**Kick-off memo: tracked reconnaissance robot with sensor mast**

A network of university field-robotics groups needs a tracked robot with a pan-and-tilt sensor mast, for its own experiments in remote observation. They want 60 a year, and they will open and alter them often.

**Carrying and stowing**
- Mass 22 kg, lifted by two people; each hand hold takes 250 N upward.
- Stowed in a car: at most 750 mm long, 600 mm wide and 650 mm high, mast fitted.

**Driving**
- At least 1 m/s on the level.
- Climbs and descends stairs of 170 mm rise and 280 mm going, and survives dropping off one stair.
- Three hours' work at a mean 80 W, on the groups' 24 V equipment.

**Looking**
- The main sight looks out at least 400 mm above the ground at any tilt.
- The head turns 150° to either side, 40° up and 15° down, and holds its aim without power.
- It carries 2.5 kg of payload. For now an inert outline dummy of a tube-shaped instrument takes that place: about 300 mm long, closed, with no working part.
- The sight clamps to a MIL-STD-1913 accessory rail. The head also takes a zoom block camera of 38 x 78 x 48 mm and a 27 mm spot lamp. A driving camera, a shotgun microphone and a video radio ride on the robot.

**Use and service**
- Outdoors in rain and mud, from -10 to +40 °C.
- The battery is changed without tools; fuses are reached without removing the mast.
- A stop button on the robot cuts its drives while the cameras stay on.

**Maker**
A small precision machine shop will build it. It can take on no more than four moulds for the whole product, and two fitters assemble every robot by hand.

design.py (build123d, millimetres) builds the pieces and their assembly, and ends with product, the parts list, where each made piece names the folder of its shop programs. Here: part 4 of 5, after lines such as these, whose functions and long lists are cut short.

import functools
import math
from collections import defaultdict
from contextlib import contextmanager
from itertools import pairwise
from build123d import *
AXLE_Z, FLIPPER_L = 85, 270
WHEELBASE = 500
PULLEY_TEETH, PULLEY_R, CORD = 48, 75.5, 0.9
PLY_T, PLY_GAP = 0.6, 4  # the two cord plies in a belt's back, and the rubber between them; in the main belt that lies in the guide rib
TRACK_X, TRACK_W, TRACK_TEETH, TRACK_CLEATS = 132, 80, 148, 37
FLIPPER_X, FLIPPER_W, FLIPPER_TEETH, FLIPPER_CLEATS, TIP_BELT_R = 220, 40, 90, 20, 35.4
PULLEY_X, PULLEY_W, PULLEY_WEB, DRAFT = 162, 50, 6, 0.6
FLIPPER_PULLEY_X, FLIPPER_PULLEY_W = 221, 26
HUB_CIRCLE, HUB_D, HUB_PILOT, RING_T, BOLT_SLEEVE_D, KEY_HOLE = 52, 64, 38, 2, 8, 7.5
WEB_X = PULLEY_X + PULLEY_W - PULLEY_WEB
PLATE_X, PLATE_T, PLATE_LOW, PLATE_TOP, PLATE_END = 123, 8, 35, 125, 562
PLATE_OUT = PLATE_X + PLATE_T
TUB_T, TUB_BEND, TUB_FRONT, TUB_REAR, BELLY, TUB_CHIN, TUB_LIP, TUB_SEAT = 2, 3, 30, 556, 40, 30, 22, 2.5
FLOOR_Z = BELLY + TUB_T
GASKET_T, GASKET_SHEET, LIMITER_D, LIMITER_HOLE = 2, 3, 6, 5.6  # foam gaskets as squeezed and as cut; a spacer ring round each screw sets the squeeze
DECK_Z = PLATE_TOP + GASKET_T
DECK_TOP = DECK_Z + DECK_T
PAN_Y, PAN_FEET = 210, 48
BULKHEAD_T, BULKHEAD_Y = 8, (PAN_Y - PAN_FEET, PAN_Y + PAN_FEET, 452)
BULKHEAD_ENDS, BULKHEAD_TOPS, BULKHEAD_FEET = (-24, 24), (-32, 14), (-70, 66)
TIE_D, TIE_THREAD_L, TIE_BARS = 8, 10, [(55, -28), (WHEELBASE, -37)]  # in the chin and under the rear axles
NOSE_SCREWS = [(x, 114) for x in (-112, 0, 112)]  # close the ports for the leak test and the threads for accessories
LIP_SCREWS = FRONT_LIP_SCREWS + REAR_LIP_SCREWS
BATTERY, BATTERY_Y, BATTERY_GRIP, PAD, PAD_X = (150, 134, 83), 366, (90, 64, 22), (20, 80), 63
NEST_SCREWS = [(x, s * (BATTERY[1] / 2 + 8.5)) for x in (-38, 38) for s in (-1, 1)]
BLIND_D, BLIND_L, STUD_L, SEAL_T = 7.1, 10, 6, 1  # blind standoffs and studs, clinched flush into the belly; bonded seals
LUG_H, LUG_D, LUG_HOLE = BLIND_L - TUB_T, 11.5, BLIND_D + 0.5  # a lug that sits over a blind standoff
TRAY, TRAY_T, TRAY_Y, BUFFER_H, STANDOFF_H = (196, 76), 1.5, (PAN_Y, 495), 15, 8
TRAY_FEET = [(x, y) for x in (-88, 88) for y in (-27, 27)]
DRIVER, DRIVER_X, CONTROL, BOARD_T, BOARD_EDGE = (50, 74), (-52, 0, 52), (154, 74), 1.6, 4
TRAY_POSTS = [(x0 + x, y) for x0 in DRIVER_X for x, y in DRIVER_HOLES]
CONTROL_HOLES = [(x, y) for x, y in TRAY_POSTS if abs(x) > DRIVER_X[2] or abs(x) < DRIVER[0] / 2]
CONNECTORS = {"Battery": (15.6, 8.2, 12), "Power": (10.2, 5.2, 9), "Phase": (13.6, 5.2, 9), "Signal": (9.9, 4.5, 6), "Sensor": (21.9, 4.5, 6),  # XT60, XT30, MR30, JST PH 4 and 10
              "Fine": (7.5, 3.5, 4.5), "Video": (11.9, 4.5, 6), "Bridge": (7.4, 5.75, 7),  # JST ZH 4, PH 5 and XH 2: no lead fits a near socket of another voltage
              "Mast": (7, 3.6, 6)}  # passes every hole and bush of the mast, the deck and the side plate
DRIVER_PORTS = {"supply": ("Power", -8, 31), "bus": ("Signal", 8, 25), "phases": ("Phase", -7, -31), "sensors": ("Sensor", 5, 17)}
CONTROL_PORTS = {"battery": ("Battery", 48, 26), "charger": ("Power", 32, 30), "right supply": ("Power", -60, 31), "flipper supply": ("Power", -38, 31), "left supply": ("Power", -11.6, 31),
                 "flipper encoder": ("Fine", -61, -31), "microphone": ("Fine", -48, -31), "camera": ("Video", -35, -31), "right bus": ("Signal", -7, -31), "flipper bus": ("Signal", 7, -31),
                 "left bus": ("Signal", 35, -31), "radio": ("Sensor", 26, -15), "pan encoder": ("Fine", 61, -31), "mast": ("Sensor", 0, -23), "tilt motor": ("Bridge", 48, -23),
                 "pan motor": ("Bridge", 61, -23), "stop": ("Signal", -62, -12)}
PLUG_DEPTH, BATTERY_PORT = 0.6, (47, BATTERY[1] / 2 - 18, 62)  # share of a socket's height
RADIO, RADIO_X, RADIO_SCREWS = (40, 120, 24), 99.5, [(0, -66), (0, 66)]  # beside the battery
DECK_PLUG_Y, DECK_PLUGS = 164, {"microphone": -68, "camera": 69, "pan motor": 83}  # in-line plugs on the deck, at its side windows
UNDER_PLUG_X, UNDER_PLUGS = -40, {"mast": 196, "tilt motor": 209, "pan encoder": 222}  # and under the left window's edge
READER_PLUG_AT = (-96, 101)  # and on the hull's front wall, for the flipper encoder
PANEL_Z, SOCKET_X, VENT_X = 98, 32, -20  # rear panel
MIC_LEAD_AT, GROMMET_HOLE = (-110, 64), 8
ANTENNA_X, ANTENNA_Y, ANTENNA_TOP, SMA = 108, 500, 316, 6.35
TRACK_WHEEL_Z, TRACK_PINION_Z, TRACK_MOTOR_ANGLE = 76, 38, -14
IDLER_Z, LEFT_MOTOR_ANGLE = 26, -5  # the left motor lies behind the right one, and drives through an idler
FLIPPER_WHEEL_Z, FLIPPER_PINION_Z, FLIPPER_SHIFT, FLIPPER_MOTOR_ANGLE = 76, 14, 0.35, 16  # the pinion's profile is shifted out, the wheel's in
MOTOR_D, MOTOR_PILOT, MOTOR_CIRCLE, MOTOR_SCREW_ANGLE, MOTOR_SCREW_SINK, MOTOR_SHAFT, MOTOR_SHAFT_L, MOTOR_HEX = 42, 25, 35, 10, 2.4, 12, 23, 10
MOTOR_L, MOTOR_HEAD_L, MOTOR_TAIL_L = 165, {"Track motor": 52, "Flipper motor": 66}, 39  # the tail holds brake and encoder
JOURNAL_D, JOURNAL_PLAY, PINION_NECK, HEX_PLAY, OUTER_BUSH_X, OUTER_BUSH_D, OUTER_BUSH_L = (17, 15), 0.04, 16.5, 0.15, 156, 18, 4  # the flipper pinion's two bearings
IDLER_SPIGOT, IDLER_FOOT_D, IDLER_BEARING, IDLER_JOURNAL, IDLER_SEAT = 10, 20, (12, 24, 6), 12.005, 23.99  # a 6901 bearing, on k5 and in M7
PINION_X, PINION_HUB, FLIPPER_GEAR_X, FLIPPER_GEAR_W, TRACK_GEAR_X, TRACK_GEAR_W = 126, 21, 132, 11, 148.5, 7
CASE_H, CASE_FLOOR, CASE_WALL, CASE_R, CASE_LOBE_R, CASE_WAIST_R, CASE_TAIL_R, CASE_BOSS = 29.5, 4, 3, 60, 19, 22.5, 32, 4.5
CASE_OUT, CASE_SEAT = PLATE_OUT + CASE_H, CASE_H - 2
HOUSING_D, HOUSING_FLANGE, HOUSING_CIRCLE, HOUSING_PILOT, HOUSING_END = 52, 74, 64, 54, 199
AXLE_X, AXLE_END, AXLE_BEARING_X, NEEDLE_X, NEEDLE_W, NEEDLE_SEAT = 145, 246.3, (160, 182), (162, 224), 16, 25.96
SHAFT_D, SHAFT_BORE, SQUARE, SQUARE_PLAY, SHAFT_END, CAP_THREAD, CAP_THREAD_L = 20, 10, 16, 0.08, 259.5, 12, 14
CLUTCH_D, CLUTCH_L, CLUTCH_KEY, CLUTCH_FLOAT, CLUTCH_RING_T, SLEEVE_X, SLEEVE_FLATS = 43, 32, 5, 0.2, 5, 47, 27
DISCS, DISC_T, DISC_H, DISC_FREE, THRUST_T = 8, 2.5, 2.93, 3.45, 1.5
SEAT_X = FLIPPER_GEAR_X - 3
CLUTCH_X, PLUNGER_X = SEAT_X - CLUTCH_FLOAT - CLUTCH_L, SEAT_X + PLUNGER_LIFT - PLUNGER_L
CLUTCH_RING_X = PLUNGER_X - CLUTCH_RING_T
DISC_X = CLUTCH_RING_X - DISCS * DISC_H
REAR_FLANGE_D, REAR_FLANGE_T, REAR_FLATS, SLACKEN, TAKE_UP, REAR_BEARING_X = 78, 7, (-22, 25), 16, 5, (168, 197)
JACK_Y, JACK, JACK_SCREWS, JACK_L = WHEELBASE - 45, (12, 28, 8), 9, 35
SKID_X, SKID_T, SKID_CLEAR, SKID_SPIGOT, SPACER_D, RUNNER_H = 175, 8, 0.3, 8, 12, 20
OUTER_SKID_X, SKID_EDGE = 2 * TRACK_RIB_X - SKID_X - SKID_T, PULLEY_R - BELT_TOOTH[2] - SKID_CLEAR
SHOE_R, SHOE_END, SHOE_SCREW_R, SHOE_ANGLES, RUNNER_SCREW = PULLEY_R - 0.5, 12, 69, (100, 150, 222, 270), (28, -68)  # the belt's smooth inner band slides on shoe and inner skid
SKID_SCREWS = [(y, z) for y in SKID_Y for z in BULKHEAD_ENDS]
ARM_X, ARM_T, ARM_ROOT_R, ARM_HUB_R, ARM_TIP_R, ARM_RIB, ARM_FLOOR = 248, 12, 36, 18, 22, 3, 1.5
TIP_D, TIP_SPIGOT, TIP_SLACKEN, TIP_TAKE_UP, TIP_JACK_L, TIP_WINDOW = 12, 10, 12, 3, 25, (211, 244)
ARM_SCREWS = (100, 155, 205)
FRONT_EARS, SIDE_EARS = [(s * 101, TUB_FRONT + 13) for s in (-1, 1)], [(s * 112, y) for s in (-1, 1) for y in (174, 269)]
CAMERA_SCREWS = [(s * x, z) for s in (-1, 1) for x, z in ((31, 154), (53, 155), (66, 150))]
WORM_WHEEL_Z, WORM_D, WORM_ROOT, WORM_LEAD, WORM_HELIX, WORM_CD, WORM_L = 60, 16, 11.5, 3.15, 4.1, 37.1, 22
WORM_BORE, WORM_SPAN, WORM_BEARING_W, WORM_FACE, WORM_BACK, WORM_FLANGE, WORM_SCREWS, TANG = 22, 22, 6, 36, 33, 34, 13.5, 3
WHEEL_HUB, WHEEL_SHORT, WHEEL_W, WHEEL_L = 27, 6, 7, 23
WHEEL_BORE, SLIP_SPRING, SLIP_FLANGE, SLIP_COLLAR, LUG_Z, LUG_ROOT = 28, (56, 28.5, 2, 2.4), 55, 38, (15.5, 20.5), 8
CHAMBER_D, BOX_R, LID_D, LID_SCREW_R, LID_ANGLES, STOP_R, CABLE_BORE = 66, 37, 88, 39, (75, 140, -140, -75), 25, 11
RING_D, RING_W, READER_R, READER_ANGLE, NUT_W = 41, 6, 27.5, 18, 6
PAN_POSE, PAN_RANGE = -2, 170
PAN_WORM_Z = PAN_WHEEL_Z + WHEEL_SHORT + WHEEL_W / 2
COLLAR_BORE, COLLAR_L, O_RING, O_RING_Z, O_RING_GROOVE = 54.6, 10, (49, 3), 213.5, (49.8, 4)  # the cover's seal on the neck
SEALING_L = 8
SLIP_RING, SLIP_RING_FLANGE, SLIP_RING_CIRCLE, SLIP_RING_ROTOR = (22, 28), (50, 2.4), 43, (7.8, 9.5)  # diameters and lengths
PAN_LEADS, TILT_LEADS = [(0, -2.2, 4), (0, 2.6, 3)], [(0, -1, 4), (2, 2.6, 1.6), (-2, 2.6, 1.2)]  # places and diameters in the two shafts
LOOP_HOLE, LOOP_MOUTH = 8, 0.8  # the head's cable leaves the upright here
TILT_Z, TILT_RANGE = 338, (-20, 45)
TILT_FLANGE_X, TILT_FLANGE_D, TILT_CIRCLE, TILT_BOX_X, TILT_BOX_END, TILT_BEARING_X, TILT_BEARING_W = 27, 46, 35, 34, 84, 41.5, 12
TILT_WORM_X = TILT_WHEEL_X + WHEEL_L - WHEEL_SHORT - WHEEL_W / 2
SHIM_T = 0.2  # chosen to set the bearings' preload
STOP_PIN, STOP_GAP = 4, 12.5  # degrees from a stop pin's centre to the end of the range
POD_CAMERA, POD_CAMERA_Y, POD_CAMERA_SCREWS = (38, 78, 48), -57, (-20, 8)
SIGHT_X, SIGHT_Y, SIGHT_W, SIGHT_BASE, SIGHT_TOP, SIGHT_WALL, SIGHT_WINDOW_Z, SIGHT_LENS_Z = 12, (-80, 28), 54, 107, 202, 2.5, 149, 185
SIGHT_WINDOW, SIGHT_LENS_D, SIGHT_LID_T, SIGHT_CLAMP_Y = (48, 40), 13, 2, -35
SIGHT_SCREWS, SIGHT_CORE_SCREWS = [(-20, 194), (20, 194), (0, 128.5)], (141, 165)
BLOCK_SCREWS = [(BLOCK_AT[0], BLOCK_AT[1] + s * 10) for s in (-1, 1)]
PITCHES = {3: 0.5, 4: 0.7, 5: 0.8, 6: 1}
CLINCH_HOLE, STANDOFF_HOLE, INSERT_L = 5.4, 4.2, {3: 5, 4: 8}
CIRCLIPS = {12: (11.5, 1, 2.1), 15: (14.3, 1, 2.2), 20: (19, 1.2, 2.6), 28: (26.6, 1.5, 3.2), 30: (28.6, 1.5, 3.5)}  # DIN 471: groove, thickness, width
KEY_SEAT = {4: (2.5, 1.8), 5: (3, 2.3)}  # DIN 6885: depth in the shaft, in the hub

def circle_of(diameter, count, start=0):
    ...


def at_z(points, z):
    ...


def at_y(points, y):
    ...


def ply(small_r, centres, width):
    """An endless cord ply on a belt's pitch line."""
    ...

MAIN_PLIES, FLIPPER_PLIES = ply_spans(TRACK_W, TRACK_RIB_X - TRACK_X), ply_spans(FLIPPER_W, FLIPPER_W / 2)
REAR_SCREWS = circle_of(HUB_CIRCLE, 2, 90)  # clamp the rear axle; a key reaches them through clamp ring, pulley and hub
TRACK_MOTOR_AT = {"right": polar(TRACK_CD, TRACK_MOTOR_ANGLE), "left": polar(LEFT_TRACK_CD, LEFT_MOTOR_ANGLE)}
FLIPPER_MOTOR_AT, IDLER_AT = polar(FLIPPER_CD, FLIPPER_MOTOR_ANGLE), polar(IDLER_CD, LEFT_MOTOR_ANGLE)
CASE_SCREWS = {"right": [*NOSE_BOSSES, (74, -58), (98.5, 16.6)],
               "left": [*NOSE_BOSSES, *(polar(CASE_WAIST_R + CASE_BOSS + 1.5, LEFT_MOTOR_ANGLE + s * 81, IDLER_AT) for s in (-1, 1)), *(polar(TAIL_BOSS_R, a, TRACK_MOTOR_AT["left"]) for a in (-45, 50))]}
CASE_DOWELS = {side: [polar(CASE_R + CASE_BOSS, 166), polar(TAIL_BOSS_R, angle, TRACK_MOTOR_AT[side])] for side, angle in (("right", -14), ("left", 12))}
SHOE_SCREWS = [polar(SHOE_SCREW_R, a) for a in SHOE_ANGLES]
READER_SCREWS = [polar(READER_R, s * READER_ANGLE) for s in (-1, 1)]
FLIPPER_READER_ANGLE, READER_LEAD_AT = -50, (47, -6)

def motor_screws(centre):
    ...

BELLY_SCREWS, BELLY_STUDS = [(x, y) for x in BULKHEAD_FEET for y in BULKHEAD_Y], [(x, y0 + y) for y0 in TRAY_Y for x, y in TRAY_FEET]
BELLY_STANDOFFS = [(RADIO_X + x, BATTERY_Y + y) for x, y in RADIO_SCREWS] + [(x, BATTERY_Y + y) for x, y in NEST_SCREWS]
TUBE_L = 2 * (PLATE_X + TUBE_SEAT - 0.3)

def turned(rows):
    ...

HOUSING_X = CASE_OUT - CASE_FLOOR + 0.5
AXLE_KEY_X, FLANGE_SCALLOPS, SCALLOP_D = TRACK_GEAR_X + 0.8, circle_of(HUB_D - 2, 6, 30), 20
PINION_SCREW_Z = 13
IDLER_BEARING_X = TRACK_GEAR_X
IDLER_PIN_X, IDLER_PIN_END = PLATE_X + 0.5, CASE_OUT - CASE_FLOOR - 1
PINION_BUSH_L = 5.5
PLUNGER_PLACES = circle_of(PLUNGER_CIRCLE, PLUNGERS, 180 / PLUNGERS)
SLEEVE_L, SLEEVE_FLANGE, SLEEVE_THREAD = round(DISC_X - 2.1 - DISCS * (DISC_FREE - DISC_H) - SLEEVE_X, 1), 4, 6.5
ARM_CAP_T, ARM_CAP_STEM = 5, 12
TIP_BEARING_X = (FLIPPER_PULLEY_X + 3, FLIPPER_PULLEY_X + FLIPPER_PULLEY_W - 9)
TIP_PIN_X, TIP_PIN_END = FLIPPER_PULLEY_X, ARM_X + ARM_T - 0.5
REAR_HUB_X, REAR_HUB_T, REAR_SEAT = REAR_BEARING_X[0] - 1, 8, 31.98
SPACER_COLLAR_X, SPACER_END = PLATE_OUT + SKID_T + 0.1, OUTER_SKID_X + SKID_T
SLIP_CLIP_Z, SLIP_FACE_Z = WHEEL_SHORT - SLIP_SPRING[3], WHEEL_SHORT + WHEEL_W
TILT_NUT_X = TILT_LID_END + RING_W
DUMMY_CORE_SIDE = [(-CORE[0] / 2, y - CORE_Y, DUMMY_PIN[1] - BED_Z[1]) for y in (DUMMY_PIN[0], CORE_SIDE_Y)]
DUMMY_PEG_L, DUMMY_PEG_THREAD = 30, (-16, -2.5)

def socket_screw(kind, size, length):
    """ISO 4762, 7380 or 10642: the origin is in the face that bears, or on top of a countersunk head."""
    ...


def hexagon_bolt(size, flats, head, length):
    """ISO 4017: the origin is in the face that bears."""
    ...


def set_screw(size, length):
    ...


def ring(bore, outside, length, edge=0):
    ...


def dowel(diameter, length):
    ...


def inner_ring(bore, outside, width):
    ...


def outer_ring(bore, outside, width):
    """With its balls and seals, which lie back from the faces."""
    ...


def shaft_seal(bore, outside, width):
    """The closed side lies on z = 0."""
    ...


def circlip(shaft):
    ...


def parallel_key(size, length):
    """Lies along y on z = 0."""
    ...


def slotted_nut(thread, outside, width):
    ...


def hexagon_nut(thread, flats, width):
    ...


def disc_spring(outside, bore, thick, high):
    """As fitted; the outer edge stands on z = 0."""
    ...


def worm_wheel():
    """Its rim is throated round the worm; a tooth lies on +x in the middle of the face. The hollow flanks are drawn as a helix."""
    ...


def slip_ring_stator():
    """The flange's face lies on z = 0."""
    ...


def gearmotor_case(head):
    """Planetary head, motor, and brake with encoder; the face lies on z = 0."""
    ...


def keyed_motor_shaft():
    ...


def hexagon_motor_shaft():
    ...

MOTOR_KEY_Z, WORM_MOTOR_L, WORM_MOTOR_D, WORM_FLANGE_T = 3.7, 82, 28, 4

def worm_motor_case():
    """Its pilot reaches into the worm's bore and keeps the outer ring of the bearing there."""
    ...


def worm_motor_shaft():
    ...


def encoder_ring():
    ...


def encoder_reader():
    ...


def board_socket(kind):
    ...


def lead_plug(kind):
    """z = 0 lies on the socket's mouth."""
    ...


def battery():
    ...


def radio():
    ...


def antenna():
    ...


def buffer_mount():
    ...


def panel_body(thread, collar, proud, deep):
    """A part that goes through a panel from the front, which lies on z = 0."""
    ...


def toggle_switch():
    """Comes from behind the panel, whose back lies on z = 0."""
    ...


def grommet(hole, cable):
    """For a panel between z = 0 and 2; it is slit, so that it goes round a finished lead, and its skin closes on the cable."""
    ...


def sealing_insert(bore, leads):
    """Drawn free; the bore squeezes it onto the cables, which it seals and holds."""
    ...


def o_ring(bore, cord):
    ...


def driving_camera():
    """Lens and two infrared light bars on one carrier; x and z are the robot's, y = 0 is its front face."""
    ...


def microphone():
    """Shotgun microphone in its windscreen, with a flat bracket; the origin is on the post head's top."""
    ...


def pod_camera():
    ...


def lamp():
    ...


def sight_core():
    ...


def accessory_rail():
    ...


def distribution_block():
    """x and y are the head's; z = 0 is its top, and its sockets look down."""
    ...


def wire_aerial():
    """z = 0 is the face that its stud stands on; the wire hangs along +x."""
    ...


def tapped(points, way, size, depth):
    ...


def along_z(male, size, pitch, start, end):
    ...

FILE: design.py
# ================================================================ Pieces: name, shape, and entry in the product

BLACK, ANODISED, STEEL, BEIGE = "#25272b paint", "black anodised", "bright steel", "#d9d2b8 rubber"
AL, AL_STRONG, AL_SHEET, GEAR_STEEL, SHAFT_STEEL = "aluminium 6061-T6", "aluminium 7075-T6", "aluminium 5052-H32", "case-hardening steel 16MnCr5", "alloy steel 42CrMo4"
SHAPES, PIECES = {}, {}


def made(name, material, finish, **more):
    folder = name.lower().replace(" ", "_")
    SHAPES[name], PIECES[name] = globals()["make_" + folder], {"folder": folder, "material": material, "finish": finish, **more}


def bought(name, what, shape, *sizes, **more):
    SHAPES[name], PIECES[name] = functools.partial(shape, *sizes), {"bought": what, **more}


for name in ("Right side plate", "Left side plate", "Bulkhead", "Cross tube", "Gear case", "Left gear case", "Axle housing", "Rear hub", "Jack block", "Skid spacer", "Handle foot", "Post foot", "Post", "Post head",
             "Pan housing", "Pan carrier", "Pan neck", "Pan spacer", "Pan arm", "Upright", "Tilt lid", "Pod bridge"):
    made(name, AL, ANODISED)
for name in ("Flipper arm", "Hollow axle", "Rear axle", "Idler pin", "Cradle", "Clutch hub", "Slip hub"):
    made(name, AL_STRONG, ANODISED)
for name in ("Hull tub", "Deck", "Battery door", "Service lid", "Pan lid", "Sight lid"):
    made(name, AL_SHEET, BLACK)
for name in ("Board tray", "Clamp ring"):
    made(name, AL_SHEET, ANODISED)
for name in ("Track wheel", "Track pinion", "Idler gear", "Flipper wheel", "Flipper pinion", "Clutch plunger", "Worm"):
    made(name, GEAR_STEEL, STEEL)
for name in ("Cover nose", "Cover hood", "Tilt cap", "Pod shell", "Pod front", "Sight housing", "Junction box"):
    made(name, "PA12", BLACK)
for name in ("Main pulley", "Rear pulley"):
    made(name, "PP-GF30", "black plastic")
for name in ("Flipper pulley", "Battery nest"):
    made(name, "PA12", "black plastic")
for name in ("Main track", "Flipper track"):  # urethane rubber, moulded over its cord plies
    made(name, "rubber", BEIGE)
for name in ("Deck gasket", "Door gasket", "Service gasket", "Cover gasket", "Battery pad", "Lead seal", "Handle grip"):  # closed-cell EPDM
    made(name, "foam", "#2a2a2c foam")
for name in ("Track skid", "Inner skid", "Outer skid", "Nose shoe", "Flipper skid"):
    made(name, "HDPE", "black plastic")
for name in ("Motor driver board", "Control board"):
    made(name, "FR4", "green")
made("Tip idler", "acetal (POM)", "black plastic")
for name in ("Tip pin", "Clutch ring"):
    made(name, SHAFT_STEEL, "blackened steel")
made("Flipper shaft", SHAFT_STEEL, STEEL, threads=[t for s in (-1, 1) for t in along_z(False, CAP_THREAD, 1, s * SHAFT_END, s * (SHAFT_END - CAP_THREAD_L))])
made("Clutch sleeve", "steel C45", "blackened steel", threads=along_z(True, 25, 1.5, SLEEVE_THREAD, SLEEVE_L))
for name in ("Pinion bush", "Outer bush"):
    made(name, "phosphor bronze", "bronze")
made("Pan shaft", AL_STRONG, ANODISED, threads=along_z(True, SHAFT_D, 1, 0, NUT_W + 0.5))
made("Tilt shaft", AL_STRONG, ANODISED, threads=along_z(True, SHAFT_D, 1, TILT_NUT_X - 0.5 - TILT_FLANGE_X, TILT_NUT_X + NUT_W - TILT_FLANGE_X))
for name in ("Right handle", "Left handle"):
    made(name, AL, BLACK)
made("Pod window", "acrylic", "#30363d plastic")  # smoked
made("Sight window", "acrylic", "#b0202a plastic")  # red, see-through
made("Dummy shell", "PA12", BLACK)
made("Dummy core", "acetal (POM)", "black plastic", threads=tapped(DUMMY_CORE_SIDE[:1], (1, 0, 0), 6, 14.5))
made("Dummy peg", AL_STRONG, ANODISED, threads=along_z(True, 6, PITCHES[6], *DUMMY_PEG_THREAD))
made("Arm cap", AL_STRONG, ANODISED, threads=along_z(True, CAP_THREAD, 1, -2, -ARM_CAP_STEM))
made("Tie bar", AL, ANODISED)

BEARINGS = {"Axle bearing": ("ball bearing 6906-2RS, 30 x 47 x 9", (30, 47, 9), 44), "Rear bearing": ("ball bearing 6002-2RS, 15 x 32 x 9", (15, 32, 9), 30),
            "Tip bearing": ("ball bearing 6901-2RS, 12 x 24 x 6", (12, 24, 6), 11), "Worm bearing": ("BEARING 6900", (10, 22, 6), 10),
            "Idler bearing": ("BEARING 6901", IDLER_BEARING, 11), "Tilt bearing": ("angular contact ball bearing 7004, 20 x 42 x 12", (20, 42, 12), 66), "Pan bearing": ("sealed crossed roller bearing CRBH 3010, 30 x 55 x 10", (30, 55, 10), 120)}
for name, (what, sizes, grams) in BEARINGS.items():
    bought(name + " outer ring", what, outer_ring, *sizes, material="bearing steel 100Cr6", finish=STEEL, grams=round(0.65 * grams))
    bought(name + " inner ring", what, inner_ring, *sizes, material="bearing steel 100Cr6", finish=STEEL, grams=round(0.35 * grams))
NEEDLE = "needle roller bearing with drawn cup, HK 20 x 26 x 16"
bought("Needle bearing cup", NEEDLE, turned, [(20.6, 0), (26, 0, 0.5), (26, NEEDLE_W, 0.5), (20.6, NEEDLE_W), (20.6, NEEDLE_W - 1), (24, NEEDLE_W - 1), (24, 1), (20.6, 1)], material="case-hardened sheet steel", finish=STEEL, grams=10.5)
bought("Needle bearing needles", NEEDLE, turned, [(20, 1.1), (23.98, 1.1), (23.98, NEEDLE_W - 1.1), (20, NEEDLE_W - 1.1)], material="bearing steel 100Cr6", finish=STEEL, grams=8.5)
for name, sizes, grams in (("Axle seal", (35, 47, 7), 11), ("Shaft seal", (20, 26, 4), 2), ("Tilt seal", (25, 42, 7), 13)):
    bought(name, "rotary shaft seal {} x {} x {}, type A, nbr".format(*sizes), shaft_seal, *sizes, material="rubber NBR", finish="black rubber", grams=grams)
for size, (groove, thick, _) in CIRCLIPS.items():
    bought(f"Circlip {size}", f"shaft circlip DIN 471 {size} x {thick}", circlip, size, material="spring steel", finish="blackened steel")
for size, length in ((4, 10), (4, 16), (CLUTCH_KEY, CLUTCH_L)):
    bought(f"Key {size}x{length}", f"round-ended key {size} x {size} x {length}, DIN 6885 A", parallel_key, size, length, material="steel C45", finish=STEEL)
for size, length in ((3, 10), (4, 12), (4, 24)):
    bought(f"Dowel {size}x{length}", f"ISO2338 {size}x{length}", dowel, size, length)
bought("Stop pin 4x10", f"hardened dowel pin {STOP_PIN} m6 x 10, steel, ISO 8734", dowel, STOP_PIN, 10, material="hardened steel, 60 HRC", finish=STEEL)
SCREWS = {"Cap screw": ("ISO4762", ("3x10", "4x10", "4x12", "4x16", "4x20", "5x10", "5x16", "5x20", "5x80", "6x16", "6x25")),
          "Button screw": ("ISO7380", ("3x6", "3x10", "4x6", "4x10", "4x12", "4x16", "4x20", "4x35", "5x16")), "Countersunk screw": ("ISO10642", ("3x12", "4x12", "4x16", "6x25"))}
LOCKED = ", thread lock"  # the robot shakes; the compound also seals the threads and heads that lead into the hull
for name, (kind, sizes) in SCREWS.items():
    for size in sizes:
        bought(f"{name} M{size}{LOCKED}", f"{kind} M{size}", socket_screw, kind, *map(int, size.split("x")), finish="blackened steel")
bought("Button screw M3x8, nylon patch", "ISO7380 M3x8", socket_screw, "ISO7380", 3, 8, finish="blackened steel")  # the compound would crack the slip ring's polycarbonate
for size, length in ((4, 5), (5, JACK_L)):
    bought(f"Set screw M{size}x{length}{LOCKED}", f"ISO4026 M{size}x{length}", set_screw, size, length, finish="blackened steel")
bought("Hexagon bolt M5x25" + LOCKED, "ISO4017 M5x25", hexagon_bolt, 5, 8, 3.5, TIP_JACK_L, finish="blackened steel")
bought("Thumb screw", "captive knurled thumb screw with sealing ring, M4 x 10", turned, [(0, -10), (4, -10, 0.4), (4, 0), (9, 0), (9, 4), (14, 4), (14, 10, 0.8), (0, 10)], material="stainless steel 304", finish="blackened steel", threads=along_z(True, 4, PITCHES[4], 0, -10))
bought("Washer M4", "ISO7089 M4", ring, 4.3, 9, 0.8, finish="blackened steel")
bought("Washer M6", "ISO7089 M6", ring, 6.4, 12, 1.6, finish="blackened steel")
bought("Bolt sleeve", "knurled compression limiter 5.3 x 8 x 6, aluminium", ring, 5.3, BOLT_SLEEVE_D, PULLEY_WEB, material="aluminium", finish="aluminium")
bought("Skid ring", "aluminium spacer 8.2 x 12 x 8", ring, SKID_SPIGOT + 0.2, SPACER_D, OUTER_SKID_X - SKID_X - SKID_T, material="aluminium", finish=ANODISED)
for name, sizes, teeth in (("Wide main ply", (PULLEY_R, WHEELBASE, MAIN_PLIES[0][1]), TRACK_TEETH), ("Main ply", (PULLEY_R, WHEELBASE, MAIN_PLIES[1][1]), TRACK_TEETH),
                           ("Flipper ply", (TIP_BELT_R, FLIPPER_L, FLIPPER_PLIES[0][1]), FLIPPER_TEETH)):
    bought(name, f"endless woven aramid cord band {10 * teeth} x {sizes[2]:g} x {PLY_T}, 300 N a mm of width at 1%", ply, *sizes, material="aramid fabric", finish=BEIGE)
bought("Thick washer M5", "hardened washer DIN 7349 M5, 5.3 x 15 x 2", ring, 5.3, 15, 2, material="steel C45", finish="blackened steel")
bought("Thrust washer", "PTFE-faced thrust washer 20 x 31 x 1.5", ring, 20.3, 31, THRUST_T, material="phosphor bronze", finish="bronze")
bought("Support washer", "support washer DIN 988 20 x 28 x 2", ring, 20.1, 28, 2, material="spring steel", finish=STEEL)
bought("Shim", "shim ring DIN 988 20 x 28 x 0.2", ring, 20.1, 28, SHIM_T, material="spring steel", finish=STEEL)
bought("Disc spring", f"disc spring 40 by 20.4 by {DISC_T}, {DISC_FREE} high when free, 9390 N", disc_spring, 40, 20.4, DISC_T, DISC_H, material="spring steel", finish="blackened steel", grams=18)
bought("Slip spring", "disc spring, series B, 56 by 28.5 by 2, 3.6 high when free, 4440 N", disc_spring, *SLIP_SPRING, material="spring steel", finish="blackened steel", grams=29)
bought("Worm wheel", "throated worm wheel, module 1, 60 teeth, for a single-start worm of pitch diameter 14, bore 28", worm_wheel, material="phosphor bronze", finish="bronze")
bought("Clutch nut", "self-locking bearing nut KMK5, M25 x 1.5", slotted_nut, 25, 38, 11, material="steel C45", finish="blackened steel", threads=along_z(False, 25, 1.5, 0, 11))
bought("Shaft nut", "slotted bearing nut KM4, M20 x 1, DIN 981, with thread lock", slotted_nut, 20, 32, NUT_W, material="steel C45", finish="blackened steel", threads=along_z(False, 20, 1, 0, NUT_W))
bought("Clinch nut", "CLINCH M4", turned, [(4, -0.9), (CLINCH_HOLE, -0.9), (CLINCH_HOLE, 0), (7.9, 0), (7.9, 2), (4, 2)])
bought("Clinch stud", f"STUD M4x{STUD_L}", turned, [(0, 0), (4, 0), (4, STUD_L, 0.45), (0, STUD_L)])
bought("Blind standoff", f"self-clinching standoff M4 x {BLIND_L}, blind, stainless", turned, [(0, 0), (BLIND_D, 0), (BLIND_D, BLIND_L), (4, BLIND_L), (4, BLIND_L - 6.5), (0, BLIND_L - 6.5)],
       material="stainless steel 303", finish=STEEL, threads=along_z(False, 4, PITCHES[4], BLIND_L, BLIND_L - 6.5))
bought("Bonded seal", "bonded seal M4, 4.1 x 7.2 x 1, stainless with a nitrile lip", ring, 4.1, 7.2, SEAL_T, material="stainless steel 304", finish=STEEL)
bought("Standoff", f"STANDOFF M3x{STANDOFF_H}", ring, 3, STANDOFF_HOLE, STANDOFF_H)
for size, length in INSERT_L.items():
    bought(f"Insert M{size}", f"INSERT M{size}x{length}", turned, [(size, -length), (size + 1, -length), (size + 1, 0), (size, 0)])
bought("Stop buffer", "polyurethane buffer sleeve 3.6 x 6 x 5", ring, STOP_PIN - 0.4, 6, 5, material="TPU", finish="black rubber")
for size in (3, 4):  # one grommet, drawn with its skin pierced by a cable of either size
    bought(f"Grommet {size}", "slit rubber grommet with a skin, for an 8 mm hole, 2 mm panel", grommet, GROMMET_HOLE, size + 0.1, material="rubber EPDM", finish="black rubber")
for name, leads in (("Pan", PAN_LEADS), ("Tilt", [(-z, y, d) for y, z, d in TILT_LEADS])):
    bought(name + " sealing insert", f"slit sealing insert 11 x 8 for {len(leads)} cables", sealing_insert, CABLE_BORE, leads, material="rubber EPDM", finish="black rubber")
bought("Loop sealing insert", f"slit sealing insert {LOOP_HOLE} x {SEALING_L} for 1 cable", sealing_insert, LOOP_HOLE, [(0, 0, TILT_LEADS[0][2])], material="rubber EPDM", finish="black rubber")
bought("O-ring", "ORING {}x{}".format(*O_RING), o_ring, *O_RING)
bought("Spacer ring", "aluminium spacer ring 4.2 x 6 x 2", ring, 4.2, LIMITER_D, GASKET_T, material="aluminium", finish=ANODISED)
bought("Cable bush", "flanged nylon cable bush 9 x 11 x 60", turned, [(9, -60), (CABLE_BORE - 0.2, -60), (CABLE_BORE - 0.2, -7), (CABLE_BORE + 0.08, -6), (CABLE_BORE + 0.08, 0), (14, 0), (14, 0.8), (9, 0.8, 0.6)], material="PA6", finish="white plastic")
bought("Tube plug", "ribbed end plug for tube 16 x 2.5", turned, [(0, -12), (11.4, -12, 1), (11.4, 0), (20, 0), (20, 3, 1.5), (0, 3)], material="TPE", finish="black rubber")
bought("Buffer mount", "rubber buffer mount 15 x 15 M4, two tapped holes", buffer_mount, material="rubber NR", finish="black rubber", grams=7, threads=along_z(False, 4, 0.7, 0, 5) + along_z(False, 4, 0.7, BUFFER_H, BUFFER_H - 5))
for name, what, shaft, grams in (("Track motor", "brushless planetary gear motor 42 mm, 24 V 150 W, 20:1, 300 rpm, 3.8 N m, with encoder and spring brake 0.4 N m", keyed_motor_shaft, 900),
                                 ("Flipper motor", "brushless planetary gear motor 42 mm, 24 V 90 W, 170:1, 37 rpm, 16 N m, with encoder and spring brake 0.4 N m", hexagon_motor_shaft, 920)):
    bought(name + " case", what, gearmotor_case, MOTOR_HEAD_L[name], material="steel", finish="dark grey paint", grams=grams, threads=tapped(at_z(motor_screws((0, 0)), 0), (0, 0, -1), 4, 10))
    bought(name + " shaft", what, shaft, material="steel", finish=STEEL, grams=40)
for name, what in (("Pan motor", "planetary gear motor 28 mm, 24 V 20 W, 10:1, 600 rpm, 0.28 N m"), ("Tilt motor", "planetary gear motor 28 mm, 24 V 20 W, 20:1, 300 rpm, 0.5 N m, sealed to IP65")):
    bought(name + " case", what, worm_motor_case, material="steel", finish=BLACK, grams=210)
    bought(name + " shaft", what, worm_motor_shaft, material="steel", finish=STEEL, grams=4)
CAPSULE = "capsule slip ring 22 mm with flange, 12 ways of 2 A, gold on gold, for video"
bought("Slip ring stator", CAPSULE, slip_ring_stator, material="PC", finish="black plastic", grams=20)
bought("Slip ring rotor", CAPSULE, turned, [(0, -7.95), (SLIP_RING_ROTOR[0], -7.95), (*SLIP_RING_ROTOR, 0.4), (0, SLIP_RING_ROTOR[1])], material="PC", finish="black plastic", grams=4)
bought("Rotor sleeve", "rubber sleeve 7.5 x 11.5 x 6", ring, 7.5, 11.5, 6, 0.4, material="rubber EPDM", finish="black rubber")
ENCODER = "magnetic encoder ring and reader 41, bore 20, absolute 18 bit"
bought("Encoder ring", ENCODER, encoder_ring, material="stainless steel", finish=STEEL, grams=26)
bought("Encoder reader", ENCODER, encoder_reader, material="PBT-GF30", finish="black plastic", grams=6)
bought("Battery", "lithium iron phosphate battery pack 24 V 11 Ah, with protection board, thermistor and sunk handle", battery, material="ABS", finish="#2b4f8f plastic", grams=2800)
for kind, what in zip(CONNECTORS, ("XT60, 2 poles, 60 A", "XT30, 2 poles, 30 A", "MR30, 3 poles, 30 A", "JST PH, 4 poles, 2 A", "JST PH, 10 poles, 2 A",
                                   "JST ZH, 4 poles, 1 A", "JST PH, 5 poles, 2 A", "JST XH, 2 poles, 3 A", "1 mm double row, 10 poles, 1 A")):
    bought(kind + " socket", ("in-line socket " if kind == "Mast" else "upright board connector ") + what, board_socket, kind, material="PA6", finish="white plastic" if "JST" in what else "#e0b020 plastic")
    bought(kind + " plug", "keyed plug " + what, lead_plug, kind, material="PA6", finish=PIECES[kind + " socket"]["finish"])
bought("Radio", "digital radio module with video encoder and computer, 12 V 10 W", radio, material="aluminium", finish="aluminium", grams=150)
bought("Antenna", "whip antenna on an SMA bulkhead base with O-ring", antenna, material="TPU", finish="black plastic", grams=22, threads=along_z(True, SMA, 0.706, 0, -10))
bought("Antenna nut", "SMA bulkhead nut 1/4-36", hexagon_nut, SMA, 9, 2, material="brass", finish="nickel", threads=along_z(False, SMA, 0.706, 0, 2))
STOP_BUTTON = "sealed emergency stop switch, M16 bush, 30 mm mushroom, 2 NC"
bought("Stop button body", STOP_BUTTON, panel_body, 16, 20, 5, 34, material="PA6", finish="black plastic", grams=10, threads=along_z(True, 16, 1, 0, -9))
bought("Stop button head", STOP_BUTTON, turned, [(0, 5), (14, 5), (14, 13), (30, 13), (30, 27, 4), (0, 27)], material="PA6", finish="red plastic", grams=6)
bought("Charge socket", "sealed charge socket, M16 bush, 2 pins, 7 A, with cap", panel_body, 16, 19, 8, 15, material="zinc", finish="nickel", grams=14, threads=along_z(True, 16, 1, 0, -9))
bought("Vent plug", "membrane vent plug M12 x 1, IP68", panel_body, 12, 17, 6, 10, material="PA6", finish="black plastic", grams=3, threads=along_z(True, 12, 1, 0, -9))
bought("Main switch", "sealed toggle switch 50 A at 24 V DC, M12 bush", toggle_switch, material="PA6", finish="black plastic", grams=32, threads=along_z(True, 12, 1, 0, 10))
for size, flats in ((12, 15), (16, 19)):
    bought(f"Panel nut M{size}", f"hex lock nut M{size}x1, {flats} across flats, 2.5 high", hexagon_nut, size, flats, 2.5, material="brass", finish="nickel", threads=along_z(False, size, 1, 0, 2.5))
bought("Driving camera", "sealed wide-angle camera with two infrared light bars, 12 V 4 W", driving_camera, material="aluminium", finish="#15171a plastic", grams=110, threads=tapped(at_y(CAMERA_SCREWS, 0), (0, 1, 0), 3, 7))
bought("Microphone", "shotgun microphone with windscreen and bracket, 5 V", microphone, material="aluminium", finish="#2c2d30 plastic", grams=150)
bought("Pod camera", "10x zoom block camera, 12 V 3 W", pod_camera, material="steel", finish="black plastic", grams=170, threads=tapped([(0, y, 0) for y in POD_CAMERA_SCREWS], (0, 0, 1), 3, 7))
bought("Lamp", "sealed LED spot lamp 27 mm, 12 V 3 W", lamp, material="aluminium", finish="#dfe6e8 plastic", grams=35, threads=along_z(False, 4, 0.7, 0, 10))
bought("Sight camera", "day and low-light camera core, 12 V 3 W", sight_core, material="aluminium", finish="black plastic", grams=150, threads=tapped([(0, SIGHT_Y[1], z) for z in SIGHT_CORE_SCREWS], (0, -1, 0), 3, 7))
bought("Sight lens", "coated glass window 13 x 2", turned, [(0, 0), (SIGHT_LENS_D, 0), (SIGHT_LENS_D, 2), (0, 2)], material="glass", finish="#8fb4d8 plastic", grams=1)
bought("Accessory rail", "accessory rail MIL-STD-1913, 90 long", accessory_rail, material="aluminium 6061-T6", finish=ANODISED)
bought("Distribution block", "potted distribution block with video switch and transmitter, 12 V 2 W", distribution_block, material="PA6", finish="black plastic", grams=25, threads=tapped(at_z(BLOCK_SCREWS, 0), (0, 0, -1), 3, 7))
bought("Status lamp", "LED indicator 5 mm, 12 V", turned, [(0, 0), (5, 0), (5, 14, 1), (0, 14)], material="PC", finish="white plastic", grams=1)
bought("Wire aerial", "quarter-wave wire aerial on an elbow stud", wire_aerial, material="stainless steel 304", finish="black plastic", grams=5)


# ================================================================ Places, in the order of assembly

PLACES, BODIES, JOINS, ORDER = defaultdict(list), defaultdict(list, hull=[]), [], []
STEPS = [ORDER]
X, Y, Z = Vector(1, 0, 0), Vector(0, 1, 0), Vector(0, 0, 1)
BACK = Rot(180, 0, 0)  # turns a piece end for end
SEALANT = "glue"  # a bead of sealant in a screwed joint, which a knife parts
PLUGGED = "press"  # a plug that its contacts and its catch hold
STUCK = "glue"  # an in-line socket on its self-adhesive mount
HEAT_SET = "press"  # a knurled insert, melted in


def way_of(place, local=Z):
    return [round(v, 5) for v in (place * Location(local)).position - place.position]


def point_of(place, local=(0, 0, 0)):
    return [round(v, 3) for v in (place * Location(Vector(local))).position]


def copy_of(name, place, body):
    PLACES[name].append(place)
    BODIES[body].append(f"{name}-{len(PLACES[name])}")
    return BODIES[body][-1]


def put(name, place, body="hull", way=Z, travel=60, joins=(), **how):
    """Adds one copy, or several that come the same way; way is in the piece's own axes."""
    places = place if isinstance(place, list) else [place]
    copies = [copy_of(name, p, body) for p in places]
    straight = {"from": way_of(places[0], way), "travel": travel}
    STEPS[-1].append({"put": copies, **(straight if not how or "lead" in how else {}), **how})
    JOINS.extend([copy, other, kind] for copy in copies for other, kind in joins)
    return copies if isinstance(place, list) else copies[0]


def put_unit(names, place, bodies, way=Z, travel=60):
    """Adds the fixed and the moving part of a bought unit, in one step."""
    places = place if isinstance(place, tuple) else (place, place)
    copies = [copy_of(n, p, b) for n, p, b in zip(names, places, bodies)]
    STEPS[-1].append({"put": copies, "from": way_of(places[0], way), "travel": travel})
    return copies


def put_bearing(name, place, outer_body, inner_body, way=Z, travel=60, pressed_in=None):
    outer, _ = put_unit((name + " outer ring", name + " inner ring"), place, (outer_body, inner_body), way, travel)
    if pressed_in:
        JOINS.append([outer, pressed_in, "press"])


def put_circlip(size, place, shaft, body, travel=60):
    put(f"Circlip {size}", place, body, Z, travel, [(shaft, "snap")])


def put_at(name, frame, points, way=Z, body="hull", travel=None, joins=()):
    """Adds screws, inserts or pins at points of a frame; way is the side that they come from."""
    length = PIECES[name]["bought"].rpartition("x")[2]
    return put(name, [frame * Plane(p, z_dir=way).location for p in points], body, Z, travel or (int(length) if length.isdigit() else 5) + 2, joins)


def put_screws(name, *where, **how):
    put_at(name + LOCKED, *where, **how)


def put_limiters(points, z, gasket):
    """Spacer rings, which stick in a gasket's holes."""
    put_at("Spacer ring", ROBOT, at_z(points, z), travel=6, joins=[(gasket, "press")])


def put_key(name, shaft, diameter, z, body, then=None):
    """Lays a key into the keyway on a shaft's +x side, which begins at z."""
    size, length = map(int, name.split()[1].split("x"))
    place = shaft * Plane((diameter / 2 - KEY_SEAT[size][0], 0, z + length / 2), x_dir=Y, z_dir=X).location
    if then:
        return put(name, place, body, path=[way_of(shaft, X * 3), way_of(shaft, Z * then)])
    return put(name, place, body, Z, 10)


@contextmanager
def group(name, way=None, travel=None, **how):
    """What is put inside is built on the bench first."""
    STEPS.append([])
    yield
    steps = STEPS.pop()
    STEPS[-1] += [{"group": name, "steps": steps}, {"put": ["@" + name], **(how or {"from": list(way), "travel": travel})}]


def meshing(wheel_angle, wheel_teeth, toward, pinion_teeth):
    """The angle at which a pinion's teeth fall between the wheel's."""
    return toward + 180 + ((toward - wheel_angle) * wheel_teeth / 360 + 0.5) * 360 / pinion_teeth


ROBOT = Location()
SIDES = {"right": 1, "left": -1}


def axle(s, x=0, y=0, z=0, turn=0):
    """A frame on side s: its z points outboard from station x, its x to the rear; y and z are from the front axle."""
    return Plane((s * x, y, AXLE_Z + z), x_dir=Y, z_dir=X * s).location * Rot(0, 0, s * turn)


def on_side(s, x, points):
    return [(s * x, y, AXLE_Z + z) for y, z in points]


PAN = Pos(0, PAN_Y, 0) * Rot(0, 0, PAN_POSE)
HEAD = PAN * Pos(0, 0, TILT_Z)
TILT_BOX = HEAD * Plane((0, 0, 0), x_dir=-Z, z_dir=X).location
PAN_BOX = Pos(0, PAN_Y, 0)
IDLER_TURN = meshing(0, TRACK_WHEEL_Z, LEFT_MOTOR_ANGLE, IDLER_Z)
TRACK_PINION_TURN = {"right": meshing(0, TRACK_WHEEL_Z, TRACK_MOTOR_ANGLE, TRACK_PINION_Z), "left": meshing(IDLER_TURN, IDLER_Z, LEFT_MOTOR_ANGLE, TRACK_PINION_Z) % (360 / TRACK_PINION_Z) + 180}
FLIPPER_PINION_TURN = meshing(0, FLIPPER_WHEEL_Z, FLIPPER_MOTOR_ANGLE, FLIPPER_PINION_Z)

# The harness parts at these plugs; z points out of each socket's mouth, toward the lead from the control board.
PLUG_HALF, PLUG_END = CONNECTORS["Mast"][1] / 2, (1 + PLUG_DEPTH) * CONNECTORS["Mast"][2]
IN_LINE = {**{name: Plane((x, DECK_PLUG_Y, DECK_TOP + PLUG_HALF), x_dir=X, z_dir=Y).location for name, x in DECK_PLUGS.items()},
           **{name: Plane((UNDER_PLUG_X, y, DECK_Z - PLUG_HALF), x_dir=Y, z_dir=-X).location for name, y in UNDER_PLUGS.items()},
           "flipper encoder": Plane((READER_PLUG_AT[0], TUB_FRONT + TUB_T + PLUG_HALF, READER_PLUG_AT[1]), x_dir=Z, z_dir=X).location}


def fit_socket(name, host, **how):
    return put("Mast socket", IN_LINE[name], travel=15, joins=[(host, STUCK)], **how)


def plug_in(name):
    socket = f"Mast socket-{PLACES['Mast socket'].index(IN_LINE[name]) + 1}"
    put("Mast plug", IN_LINE[name] * Pos(0, 0, CONNECTORS["Mast"][2]), travel=12, joins=[(socket, PLUGGED)])


def fit_gearmotor(name, s, centre, turn, body):
    """Gives its shaft's place. With gear case and pinion off, a track motor draws inboard and lifts out of the hull, the right one after the left."""
    case, shaft = axle(s, PLATE_X, *centre, (1 - s) * MOTOR_SCREW_ANGLE), axle(s, PLATE_X, *centre, turn)
    put_unit((name + " case", name + " shaft"), (case, shaft), ("hull", body), -Z, 40)
    put_screws("Button screw M4x12", ROBOT, on_side(s, PLATE_OUT - MOTOR_SCREW_SINK, motor_screws(centre)), X * s, travel=18)
    return shaft

def build_hull():
    tub = put("Hull tub", ROBOT)
    put_at("Clinch nut", ROBOT, at_z(LIP_SCREWS + FRONT_EARS, PLATE_TOP - TUB_T), -Z, joins=[(tub, "press")])
    put_at("Clinch nut", ROBOT, at_y(NOSE_SCREWS, TUB_FRONT + TUB_T), Y, travel=30, joins=[(tub, "press")])
    put_screws("Button screw M4x6", ROBOT, at_y(NOSE_SCREWS, TUB_FRONT), -Y)
    put("Clinch stud", [Pos(*p, BELLY) for p in BELLY_STUDS], way=-Z, travel=12, joins=[(tub, "press")])  # these and the standoffs are set with sealant, and leave the belly shut and smooth
    put("Blind standoff", [Pos(*p, BELLY) for p in BELLY_STANDOFFS], way=-Z, travel=12, joins=[(tub, "press")])
    bulkheads = put("Bulkhead", [Plane((0, y + BULKHEAD_T / 2, AXLE_Z), x_dir=X, z_dir=-Y).location for y in BULKHEAD_Y], way=Y, travel=100, joins=[(tub, SEALANT)])
    put_at("Bonded seal", ROBOT, at_z(BELLY_SCREWS, BELLY), -Z, travel=10)
    put_screws("Button screw M4x12", ROBOT, at_z(BELLY_SCREWS, BELLY - SEAL_T), -Z)
    for side, s in SIDES.items():
        with group(side + " side", X * s, 180):
            plate = put(side.capitalize() + " side plate", axle(s, PLATE_X), joins=[(piece, SEALANT) for piece in (tub, "Cross tube-1", *bulkheads)])
            put_at("Dowel 4x12", ROBOT, on_side(s, PLATE_X + 2, CASE_DOWELS[side]), X * s, joins=[(plate, "press")])
            shaft = fit_gearmotor("Track motor", s, TRACK_MOTOR_AT[side], TRACK_PINION_TURN[side], side + " motor")
            put_key("Key 4x16", shaft, MOTOR_SHAFT, MOTOR_KEY_Z, side + " motor", 30)
            if s < 0:
                put("Idler pin", axle(s, IDLER_PIN_X, *IDLER_AT))
                put_at("Thick washer M5", ROBOT, on_side(s, PLATE_X, [IDLER_AT]), X, travel=10)
                put_screws("Button screw M5x16", ROBOT, on_side(s, PLATE_X - 2, [IDLER_AT]), X)
                with group("idler", X * s, 20):
                    idler = put("Idler gear", axle(s, TRACK_GEAR_X, *IDLER_AT, IDLER_TURN), "left idler")
                    put_bearing("Idler bearing", axle(s, IDLER_BEARING_X, *IDLER_AT), "left idler", "hull", -Z, pressed_in=idler)
                JOINS.append(["Idler bearing inner ring-1", "Idler pin-1", "press"])
            else:
                put("Pinion bush", axle(s, PLATE_OUT - PINION_BUSH_L, *FLIPPER_MOTOR_AT), joins=[(plate, "press")])
                fit_gearmotor("Flipper motor", s, FLIPPER_MOTOR_AT, FLIPPER_PINION_TURN, "flipper motor")
                put("Flipper pinion", axle(s, PINION_X, *FLIPPER_MOTOR_AT, FLIPPER_PINION_TURN), "flipper motor")
                put("Cross tube", axle(s, -TUBE_L / 2), way=-Z)
                put("Tie bar", [axle(s, -PLATE_X, *at) for at in TIE_BARS], way=-Z)
                put_screws("Countersunk screw M4x16", ROBOT, on_side(s, PLATE_OUT, TIE_BARS), X)
        put_screws("Cap screw M5x16", ROBOT, on_side(s, PLATE_OUT, [(y, z) for y in BULKHEAD_Y for z in BULKHEAD_ENDS]), X * s)
    put_screws("Countersunk screw M4x16", ROBOT, on_side(-1, PLATE_OUT, TIE_BARS), -X)


def build_flipper_shaft():
    with group("flipper shaft", X, 540):
        shaft = put("Flipper shaft", axle(1), "flipper")
        for turn in (0, 180):
            put_key(f"Key {CLUTCH_KEY}x{CLUTCH_L}", axle(1, turn=turn), SHAFT_D, CLUTCH_X, "flipper")
        put("Clutch hub", axle(1, CLUTCH_X), "flipper", Z, 170)
        put("Clutch plunger", [axle(1, PLUNGER_X, *at) for at in PLUNGER_PLACES], "flipper", Z, 40)  # greased
        put("Flipper wheel", axle(1, SEAT_X), "flipper", Z, 140)  # loose on the shaft, and held only by the clutch
        put("Thrust washer", axle(1, FLIPPER_GEAR_X + FLIPPER_GEAR_W - THRUST_T), "flipper", Z, 130)
        put_circlip(20, axle(1, FLIPPER_GEAR_X + FLIPPER_GEAR_W), shaft, "flipper", 125)
        put("Clutch ring", axle(1, CLUTCH_RING_X), "flipper", -Z, 380)
        for k in range(DISCS):
            x = CLUTCH_RING_X - k * DISC_H
            put("Disc spring", axle(1, x) * BACK if k % 2 else axle(1, x - DISC_H), "flipper", Z if k % 2 else -Z, 380)
        put("Support washer", axle(1, DISC_X - 2), "flipper", -Z, 370)
        with group("clutch adjuster", -X, 370):
            put("Clutch sleeve", axle(1, SLEEVE_X), "flipper")
            put("Clutch nut", axle(1, DISC_X - 2) * BACK, "flipper", -Z, 15)
        put_circlip(20, axle(1, SLEEVE_X) * BACK, shaft, "flipper", 350)
    put("Encoder ring", axle(-1, PLATE_OUT + 0.5), "flipper", Z, 140, [(shaft, "glue")])  # retaining compound, which heat frees
    put("Encoder reader", axle(-1, PLATE_OUT, turn=FLIPPER_READER_ANGLE))
    put_screws("Button screw M3x10", axle(-1, PLATE_OUT, turn=FLIPPER_READER_ANGLE), at_z(READER_SCREWS, RING_W))
    fit_socket("flipper encoder", "Hull tub-1", path=[[0, 30, 0], [0, 0, 60]])  # it passes the plate's hole before the grommet goes in
    put_at("Grommet 3", ROBOT, on_side(-1, PLATE_OUT - 2, [READER_LEAD_AT]), -X, joins=[("Left side plate-1", "snap")])


def build_track_drive(side, s):
    body, case = side + " drive", axle(s, PLATE_OUT)
    pinion = axle(s, PINION_X, *TRACK_MOTOR_AT[side], TRACK_PINION_TURN[side])
    put("Track pinion", pinion, side + " motor", Z, 40)
    put_screws("Set screw M4x5", pinion, [(-MOTOR_SHAFT / 2 - 5, 0, PINION_SCREW_Z)], -X, side + " motor")
    with group(side + " gear case", X * s, 140):
        housing = put("Axle housing", axle(s, HOUSING_X))
        for x, way in zip(AXLE_BEARING_X, (-Z, Z)):
            put_bearing("Axle bearing", axle(s, x), "hull", body, way)
        put("Axle seal", axle(s, HOUSING_END) * BACK, way=-Z, joins=[(housing, "press")])
        with group(side + " axle", X * s, 70):
            hollow = put("Hollow axle", axle(s, AXLE_X), body)
            for x in NEEDLE_X:
                JOINS.append([put_unit(("Needle bearing cup", "Needle bearing needles"), axle(s, x), (body, "flipper"), Z, 100)[0], hollow, "press"])
            put("Shaft seal", axle(s, AXLE_END - 0.8) * BACK, body, -Z, joins=[(hollow, "press")])
        put_key("Key 4x10", axle(s), 30, AXLE_KEY_X, body, -25)
        sealed = [(housing, SEALANT), (f"{side.capitalize()} side plate-1", SEALANT)]
        if s < 0:
            put("Left gear case", case, way=-Z, joins=sealed)
        else:
            with group("bushed gear case", -X, 60):
                shell = put("Gear case", case, joins=sealed)
                put("Outer bush", axle(s, OUTER_BUSH_X, *FLIPPER_MOTOR_AT), way=-Z, joins=[(shell, "press")])
        put_screws("Countersunk screw M4x12", case, at_z(circle_of(HOUSING_CIRCLE + 2, 6), CASE_H - CASE_FLOOR), -Z)
        put("Track wheel", axle(s, TRACK_GEAR_X), body, -Z)
        put_circlip(30, axle(s, TRACK_GEAR_X) * BACK, hollow, body)
    put_screws("Button screw M4x35", case, at_z([(y, s * z) for y, z in CASE_SCREWS[side]], CASE_SEAT))


def fit_pulley(name, place, web_z, body, travel):
    """Its screws clamp the metal sleeves in its web, and no plastic."""
    with group(f"{body}, {name.lower()} with sleeves", way_of(place), travel):
        wheel = put(name, place, body)
        put_at("Bolt sleeve", place, at_z(circle_of(HUB_CIRCLE, 6), web_z), Z, body, 8, [(wheel, "press")])


def fit_belt(kind, side, place, names, spans, body):
    """An endless belt, moulded over its plies and rolled on over the slackened pulleys."""
    with group(f"{side} {kind.lower()} track", in_place="wound"):
        bands = [put(name, place * Pos(0, 0, z), body) for name, (z, _) in zip(names, spans)]
        put(kind + " track", place, body, joins=[(band, "overmould") for band in bands], in_place="poured")


def build_running_gear(side, s):
    """The rear axle's two screws stay loose until the belt is on and the jack screw has tensioned it. Then the pulley is turned until its key holes lie before them."""
    drive, rear, out = side + " drive", side + " rear pulley", X * s

    def skid(name, x, thick=SKID_T):
        put(name, axle(1, s * (x + thick / 2) - thick / 2), way=Z * s, travel=140)

    put("Jack block", axle(s, PLATE_OUT, JACK_Y))
    jack = [(JACK_Y, k * JACK_SCREWS) for k in (-1, 1)]
    put_at("Washer M4", ROBOT, on_side(s, PLATE_OUT + JACK[2], jack), out)
    put_screws("Cap screw M4x16", ROBOT, on_side(s, PLATE_OUT + JACK[2] + 0.8, jack), out)
    stub = put("Rear axle", axle(s, PLATE_OUT, WHEELBASE))
    clamp = [(WHEELBASE + y, z) for y, z in REAR_SCREWS]
    put_at("Washer M6", ROBOT, on_side(s, PLATE_OUT + REAR_FLANGE_T, clamp), out)
    put_screws("Cap screw M6x16", ROBOT, on_side(s, PLATE_OUT + REAR_FLANGE_T + 1.6, clamp), out)
    put_screws(f"Set screw M5x{JACK_L}", ROBOT, on_side(s, PLATE_OUT + JACK[2] / 2, [(WHEELBASE + REAR_FLATS[0] - JACK_L, 0)]), -Y)
    with group(side + " rear hub", out, 60):
        hub = put("Rear hub", axle(s, REAR_HUB_X, WHEELBASE), rear)
        for x, way in zip(REAR_BEARING_X, (-Z, Z)):
            put_bearing("Rear bearing", axle(s, x, WHEELBASE), rear, "hull", way, pressed_in=hub)
    put_circlip(15, axle(s, REAR_BEARING_X[1] + 9, WHEELBASE), stub, "hull")
    skid("Nose shoe", PLATE_OUT, CASE_SEAT)
    put_screws("Button screw M4x35", ROBOT, on_side(s, PLATE_OUT + CASE_SEAT, SHOE_SCREWS), out)
    skid("Inner skid", PLATE_OUT)
    put_at("Washer M4", ROBOT, on_side(s, PLATE_OUT + SKID_T, [RUNNER_SCREW]), out)
    put_screws("Button screw M4x16", ROBOT, on_side(s, PLATE_OUT + SKID_T + 0.8, [RUNNER_SCREW]), out)
    put("Skid spacer", [axle(s, PLATE_OUT, y, z) for y, z in SKID_SCREWS])
    skid("Track skid", SKID_X)
    put_at("Skid ring", ROBOT, on_side(s, SKID_X + SKID_T, SKID_SCREWS), out, travel=20)
    skid("Outer skid", OUTER_SKID_X)
    put_at("Thick washer M5", ROBOT, on_side(s, SPACER_END, SKID_SCREWS), out, travel=10)
    put_screws("Cap screw M5x80", ROBOT, on_side(s, SPACER_END + 2, SKID_SCREWS), out)
    face = PULLEY_X + PULLEY_W
    fit_pulley("Main pulley", axle(s, PULLEY_X), WEB_X - PULLEY_X, drive, 110)
    fit_pulley("Rear pulley", axle(s, PULLEY_X, WHEELBASE), WEB_X - PULLEY_X, rear, 90)
    put("Clamp ring", axle(s, face, WHEELBASE), rear)
    put_screws("Button screw M5x16", axle(s, face, WHEELBASE), at_z(circle_of(HUB_CIRCLE, 6), RING_T), Z, rear)
    fit_belt("Main", side, axle(s, TRACK_X), ("Wide main ply", "Main ply"), MAIN_PLIES, "hull")
    fit_pulley("Flipper pulley", axle(s, face), 0, drive, 60)
    put("Clamp ring", axle(s, face + PULLEY_WEB), drive)
    put_screws("Cap screw M5x20", axle(s, face + PULLEY_WEB), at_z(circle_of(HUB_CIRCLE, 6), RING_T), Z, drive)


def build_flipper(side, s):
    arm, tip = axle(s, turn=180), side + " tip idler"
    pin = arm * Pos(FLIPPER_L, 0, 0)
    put("Thrust washer", axle(s, ARM_X - THRUST_T), "flipper")
    with group(side + " flipper", X * s, 50):
        put("Flipper arm", arm * Pos(0, 0, ARM_X), "flipper")
        put("Flipper skid", arm * Pos(0, 0, ARM_X - SKID_T), "flipper", -Z)
        put_screws("Button screw M4x20", arm, [(x, 0, ARM_X - SKID_T) for x in ARM_SCREWS], -Z, "flipper")
        stub = put("Tip pin", pin * Pos(0, 0, TIP_PIN_X), "flipper", -Z)
        jack = pin * Plane((-TIP_SPIGOT / 2 - TIP_JACK_L, 0, ARM_X + ARM_T / 2), x_dir=Y, z_dir=-X).location  # tensions the belt, and backs the pin against blows
        put(f"Hexagon bolt M5x{TIP_JACK_L}{LOCKED}", jack, "flipper", path=[way_of(jack, Z * 23), list(X * s * 20)])
        put_at("Thick washer M5", pin, [(0, 0, ARM_X + ARM_T)], Z, "flipper", 10)
        put_screws("Button screw M5x16", pin, [(0, 0, ARM_X + ARM_T + 2)], Z, "flipper")
        with group(tip, -X * s, 40):
            idler = put("Tip idler", pin * Pos(0, 0, FLIPPER_PULLEY_X), tip)
            for x, way in zip(TIP_BEARING_X, (-Z, Z)):
                put_bearing("Tip bearing", pin * Pos(0, 0, x), tip, "flipper", way, pressed_in=idler)
        put_circlip(TIP_D, pin * Pos(0, 0, TIP_BEARING_X[0]) * BACK, stub, "flipper")
    put("Arm cap", axle(s, ARM_X + ARM_T), "flipper", Z, 15)  # with thread lock
    fit_belt("Flipper", side, arm * Pos(0, 0, FLIPPER_X), ("Flipper ply", "Flipper ply"), FLIPPER_PLIES, "flipper")


TRAY_Z = FLOOR_Z + BUFFER_H
BOARD_Z = TRAY_Z + STANDOFF_H
LID_PORTS = ("battery", "stop")
PANEL = Plane((0, TUB_REAR, PANEL_Z), x_dir=X, z_dir=Y).location


def fit_on_standoffs(name, x, points):
    """Its lugs sit over blind standoffs, on which the washers bear."""
    bay = Pos(x, BATTERY_Y, FLOOR_Z)
    put(name, bay, travel=100)
    put_at("Washer M4", bay, at_z(points, LUG_H))
    put_screws("Button screw M4x6", bay, at_z(points, LUG_H + 0.8))


def plug_into_boards(sockets):
    for _, kind, place, socket in sockets:
        put(kind + " plug", place * Pos(0, 0, CONNECTORS[kind][2]), travel=70, joins=[(socket, PLUGGED)])


def build_electrics():
    """Gives the sockets that wait for the service lid's leads."""
    sockets = []
    for y, name, boards, holes, ports in zip(TRAY_Y, ("Motor driver board", "Control board"), (DRIVER_X, (0,)), (TRAY_POSTS, CONTROL_HOLES), (DRIVER_PORTS, CONTROL_PORTS)):
        bay = Pos(0, y, 0)
        put("Buffer mount", [bay * Pos(*p, FLOOR_Z) for p in TRAY_FEET], travel=100)
        with group(name.lower() + " tray", Z, 90):
            tray = put("Board tray", bay * Pos(0, 0, TRAY_Z))
            put_at("Standoff", bay, at_z(holes, TRAY_Z), joins=[(tray, "press")])
            for x in boards:
                with group(f"{name.lower()} {boards.index(x) + 1}", Z, 20):
                    card = put(name, bay * Pos(x, 0, BOARD_Z))
                    for port, (kind, *at) in ports.items():
                        place = bay * Pos(x + at[0], at[1], BOARD_Z + BOARD_T)
                        sockets.append((port, kind, place, put(kind + " socket", place, travel=10, joins=[(card, "solder")])))
            put_screws("Button screw M3x6", bay, at_z(holes, BOARD_Z + BOARD_T))
        put_screws("Button screw M4x6", bay, at_z(TRAY_FEET, TRAY_Z + TRAY_T))
    fit_on_standoffs("Radio", RADIO_X, RADIO_SCREWS)
    put("Charge socket", PANEL * Pos(SOCKET_X, 0, 0))
    put("Vent plug", PANEL * Pos(VENT_X, 0, 0))
    put_at("Panel nut M16", PANEL, [(SOCKET_X, 0, -TUB_T)], -Z, travel=36)
    put_at("Panel nut M12", PANEL, [(VENT_X, 0, -TUB_T)], -Z, travel=36)
    plug_into_boards([entry for entry in sockets if entry[0] not in LID_PORTS])
    plug_in("flipper encoder")
    fit_on_standoffs("Battery nest", 0, NEST_SCREWS)
    return [entry for entry in sockets if entry[0] in LID_PORTS]


def worm_frame(box, z, side):
    """z runs along the worm toward its motor, x toward the wheel."""
    return box * Plane((WORM_CD, 0, z), x_dir=-X, z_dir=Y * side).location


def fit_worm(axis, frame, turn, fixed):
    body = axis + " worm"
    put("Worm", frame * Rot(0, 0, turn), body, Z, 70, lead=WORM_LEAD, at=point_of(frame))
    put_bearing("Worm bearing", frame * Pos(0, 0, WORM_SPAN), fixed, body)
    face = frame * Pos(0, 0, WORM_FACE)
    put_unit((f"{axis.capitalize()} motor case", f"{axis.capitalize()} motor shaft"), (face * BACK, face * Rot(0, 0, turn) * BACK), (fixed, body), -Z, 20)
    put_screws("Cap screw M3x10", face, [(a * WORM_SCREWS, b * WORM_SCREWS, WORM_FLANGE_T) for a in (-1, 1) for b in (-1, 1)], Z, fixed)


def fit_worm_wheel(place, body, way):
    with group(body + " wheel", way, 50):
        hub = put("Slip hub", place, body)
        put("Worm wheel", place * Pos(0, 0, WHEEL_SHORT), body, -Z)
        put("Slip spring", place * Pos(0, 0, WHEEL_SHORT) * BACK, body)
        put_circlip(WHEEL_BORE, place * Pos(0, 0, SLIP_CLIP_Z) * BACK, hub, body)


PAN_WORM, TILT_WORM = worm_frame(PAN_BOX, PAN_WORM_Z, -1), worm_frame(TILT_BOX, TILT_WORM_X, 1)
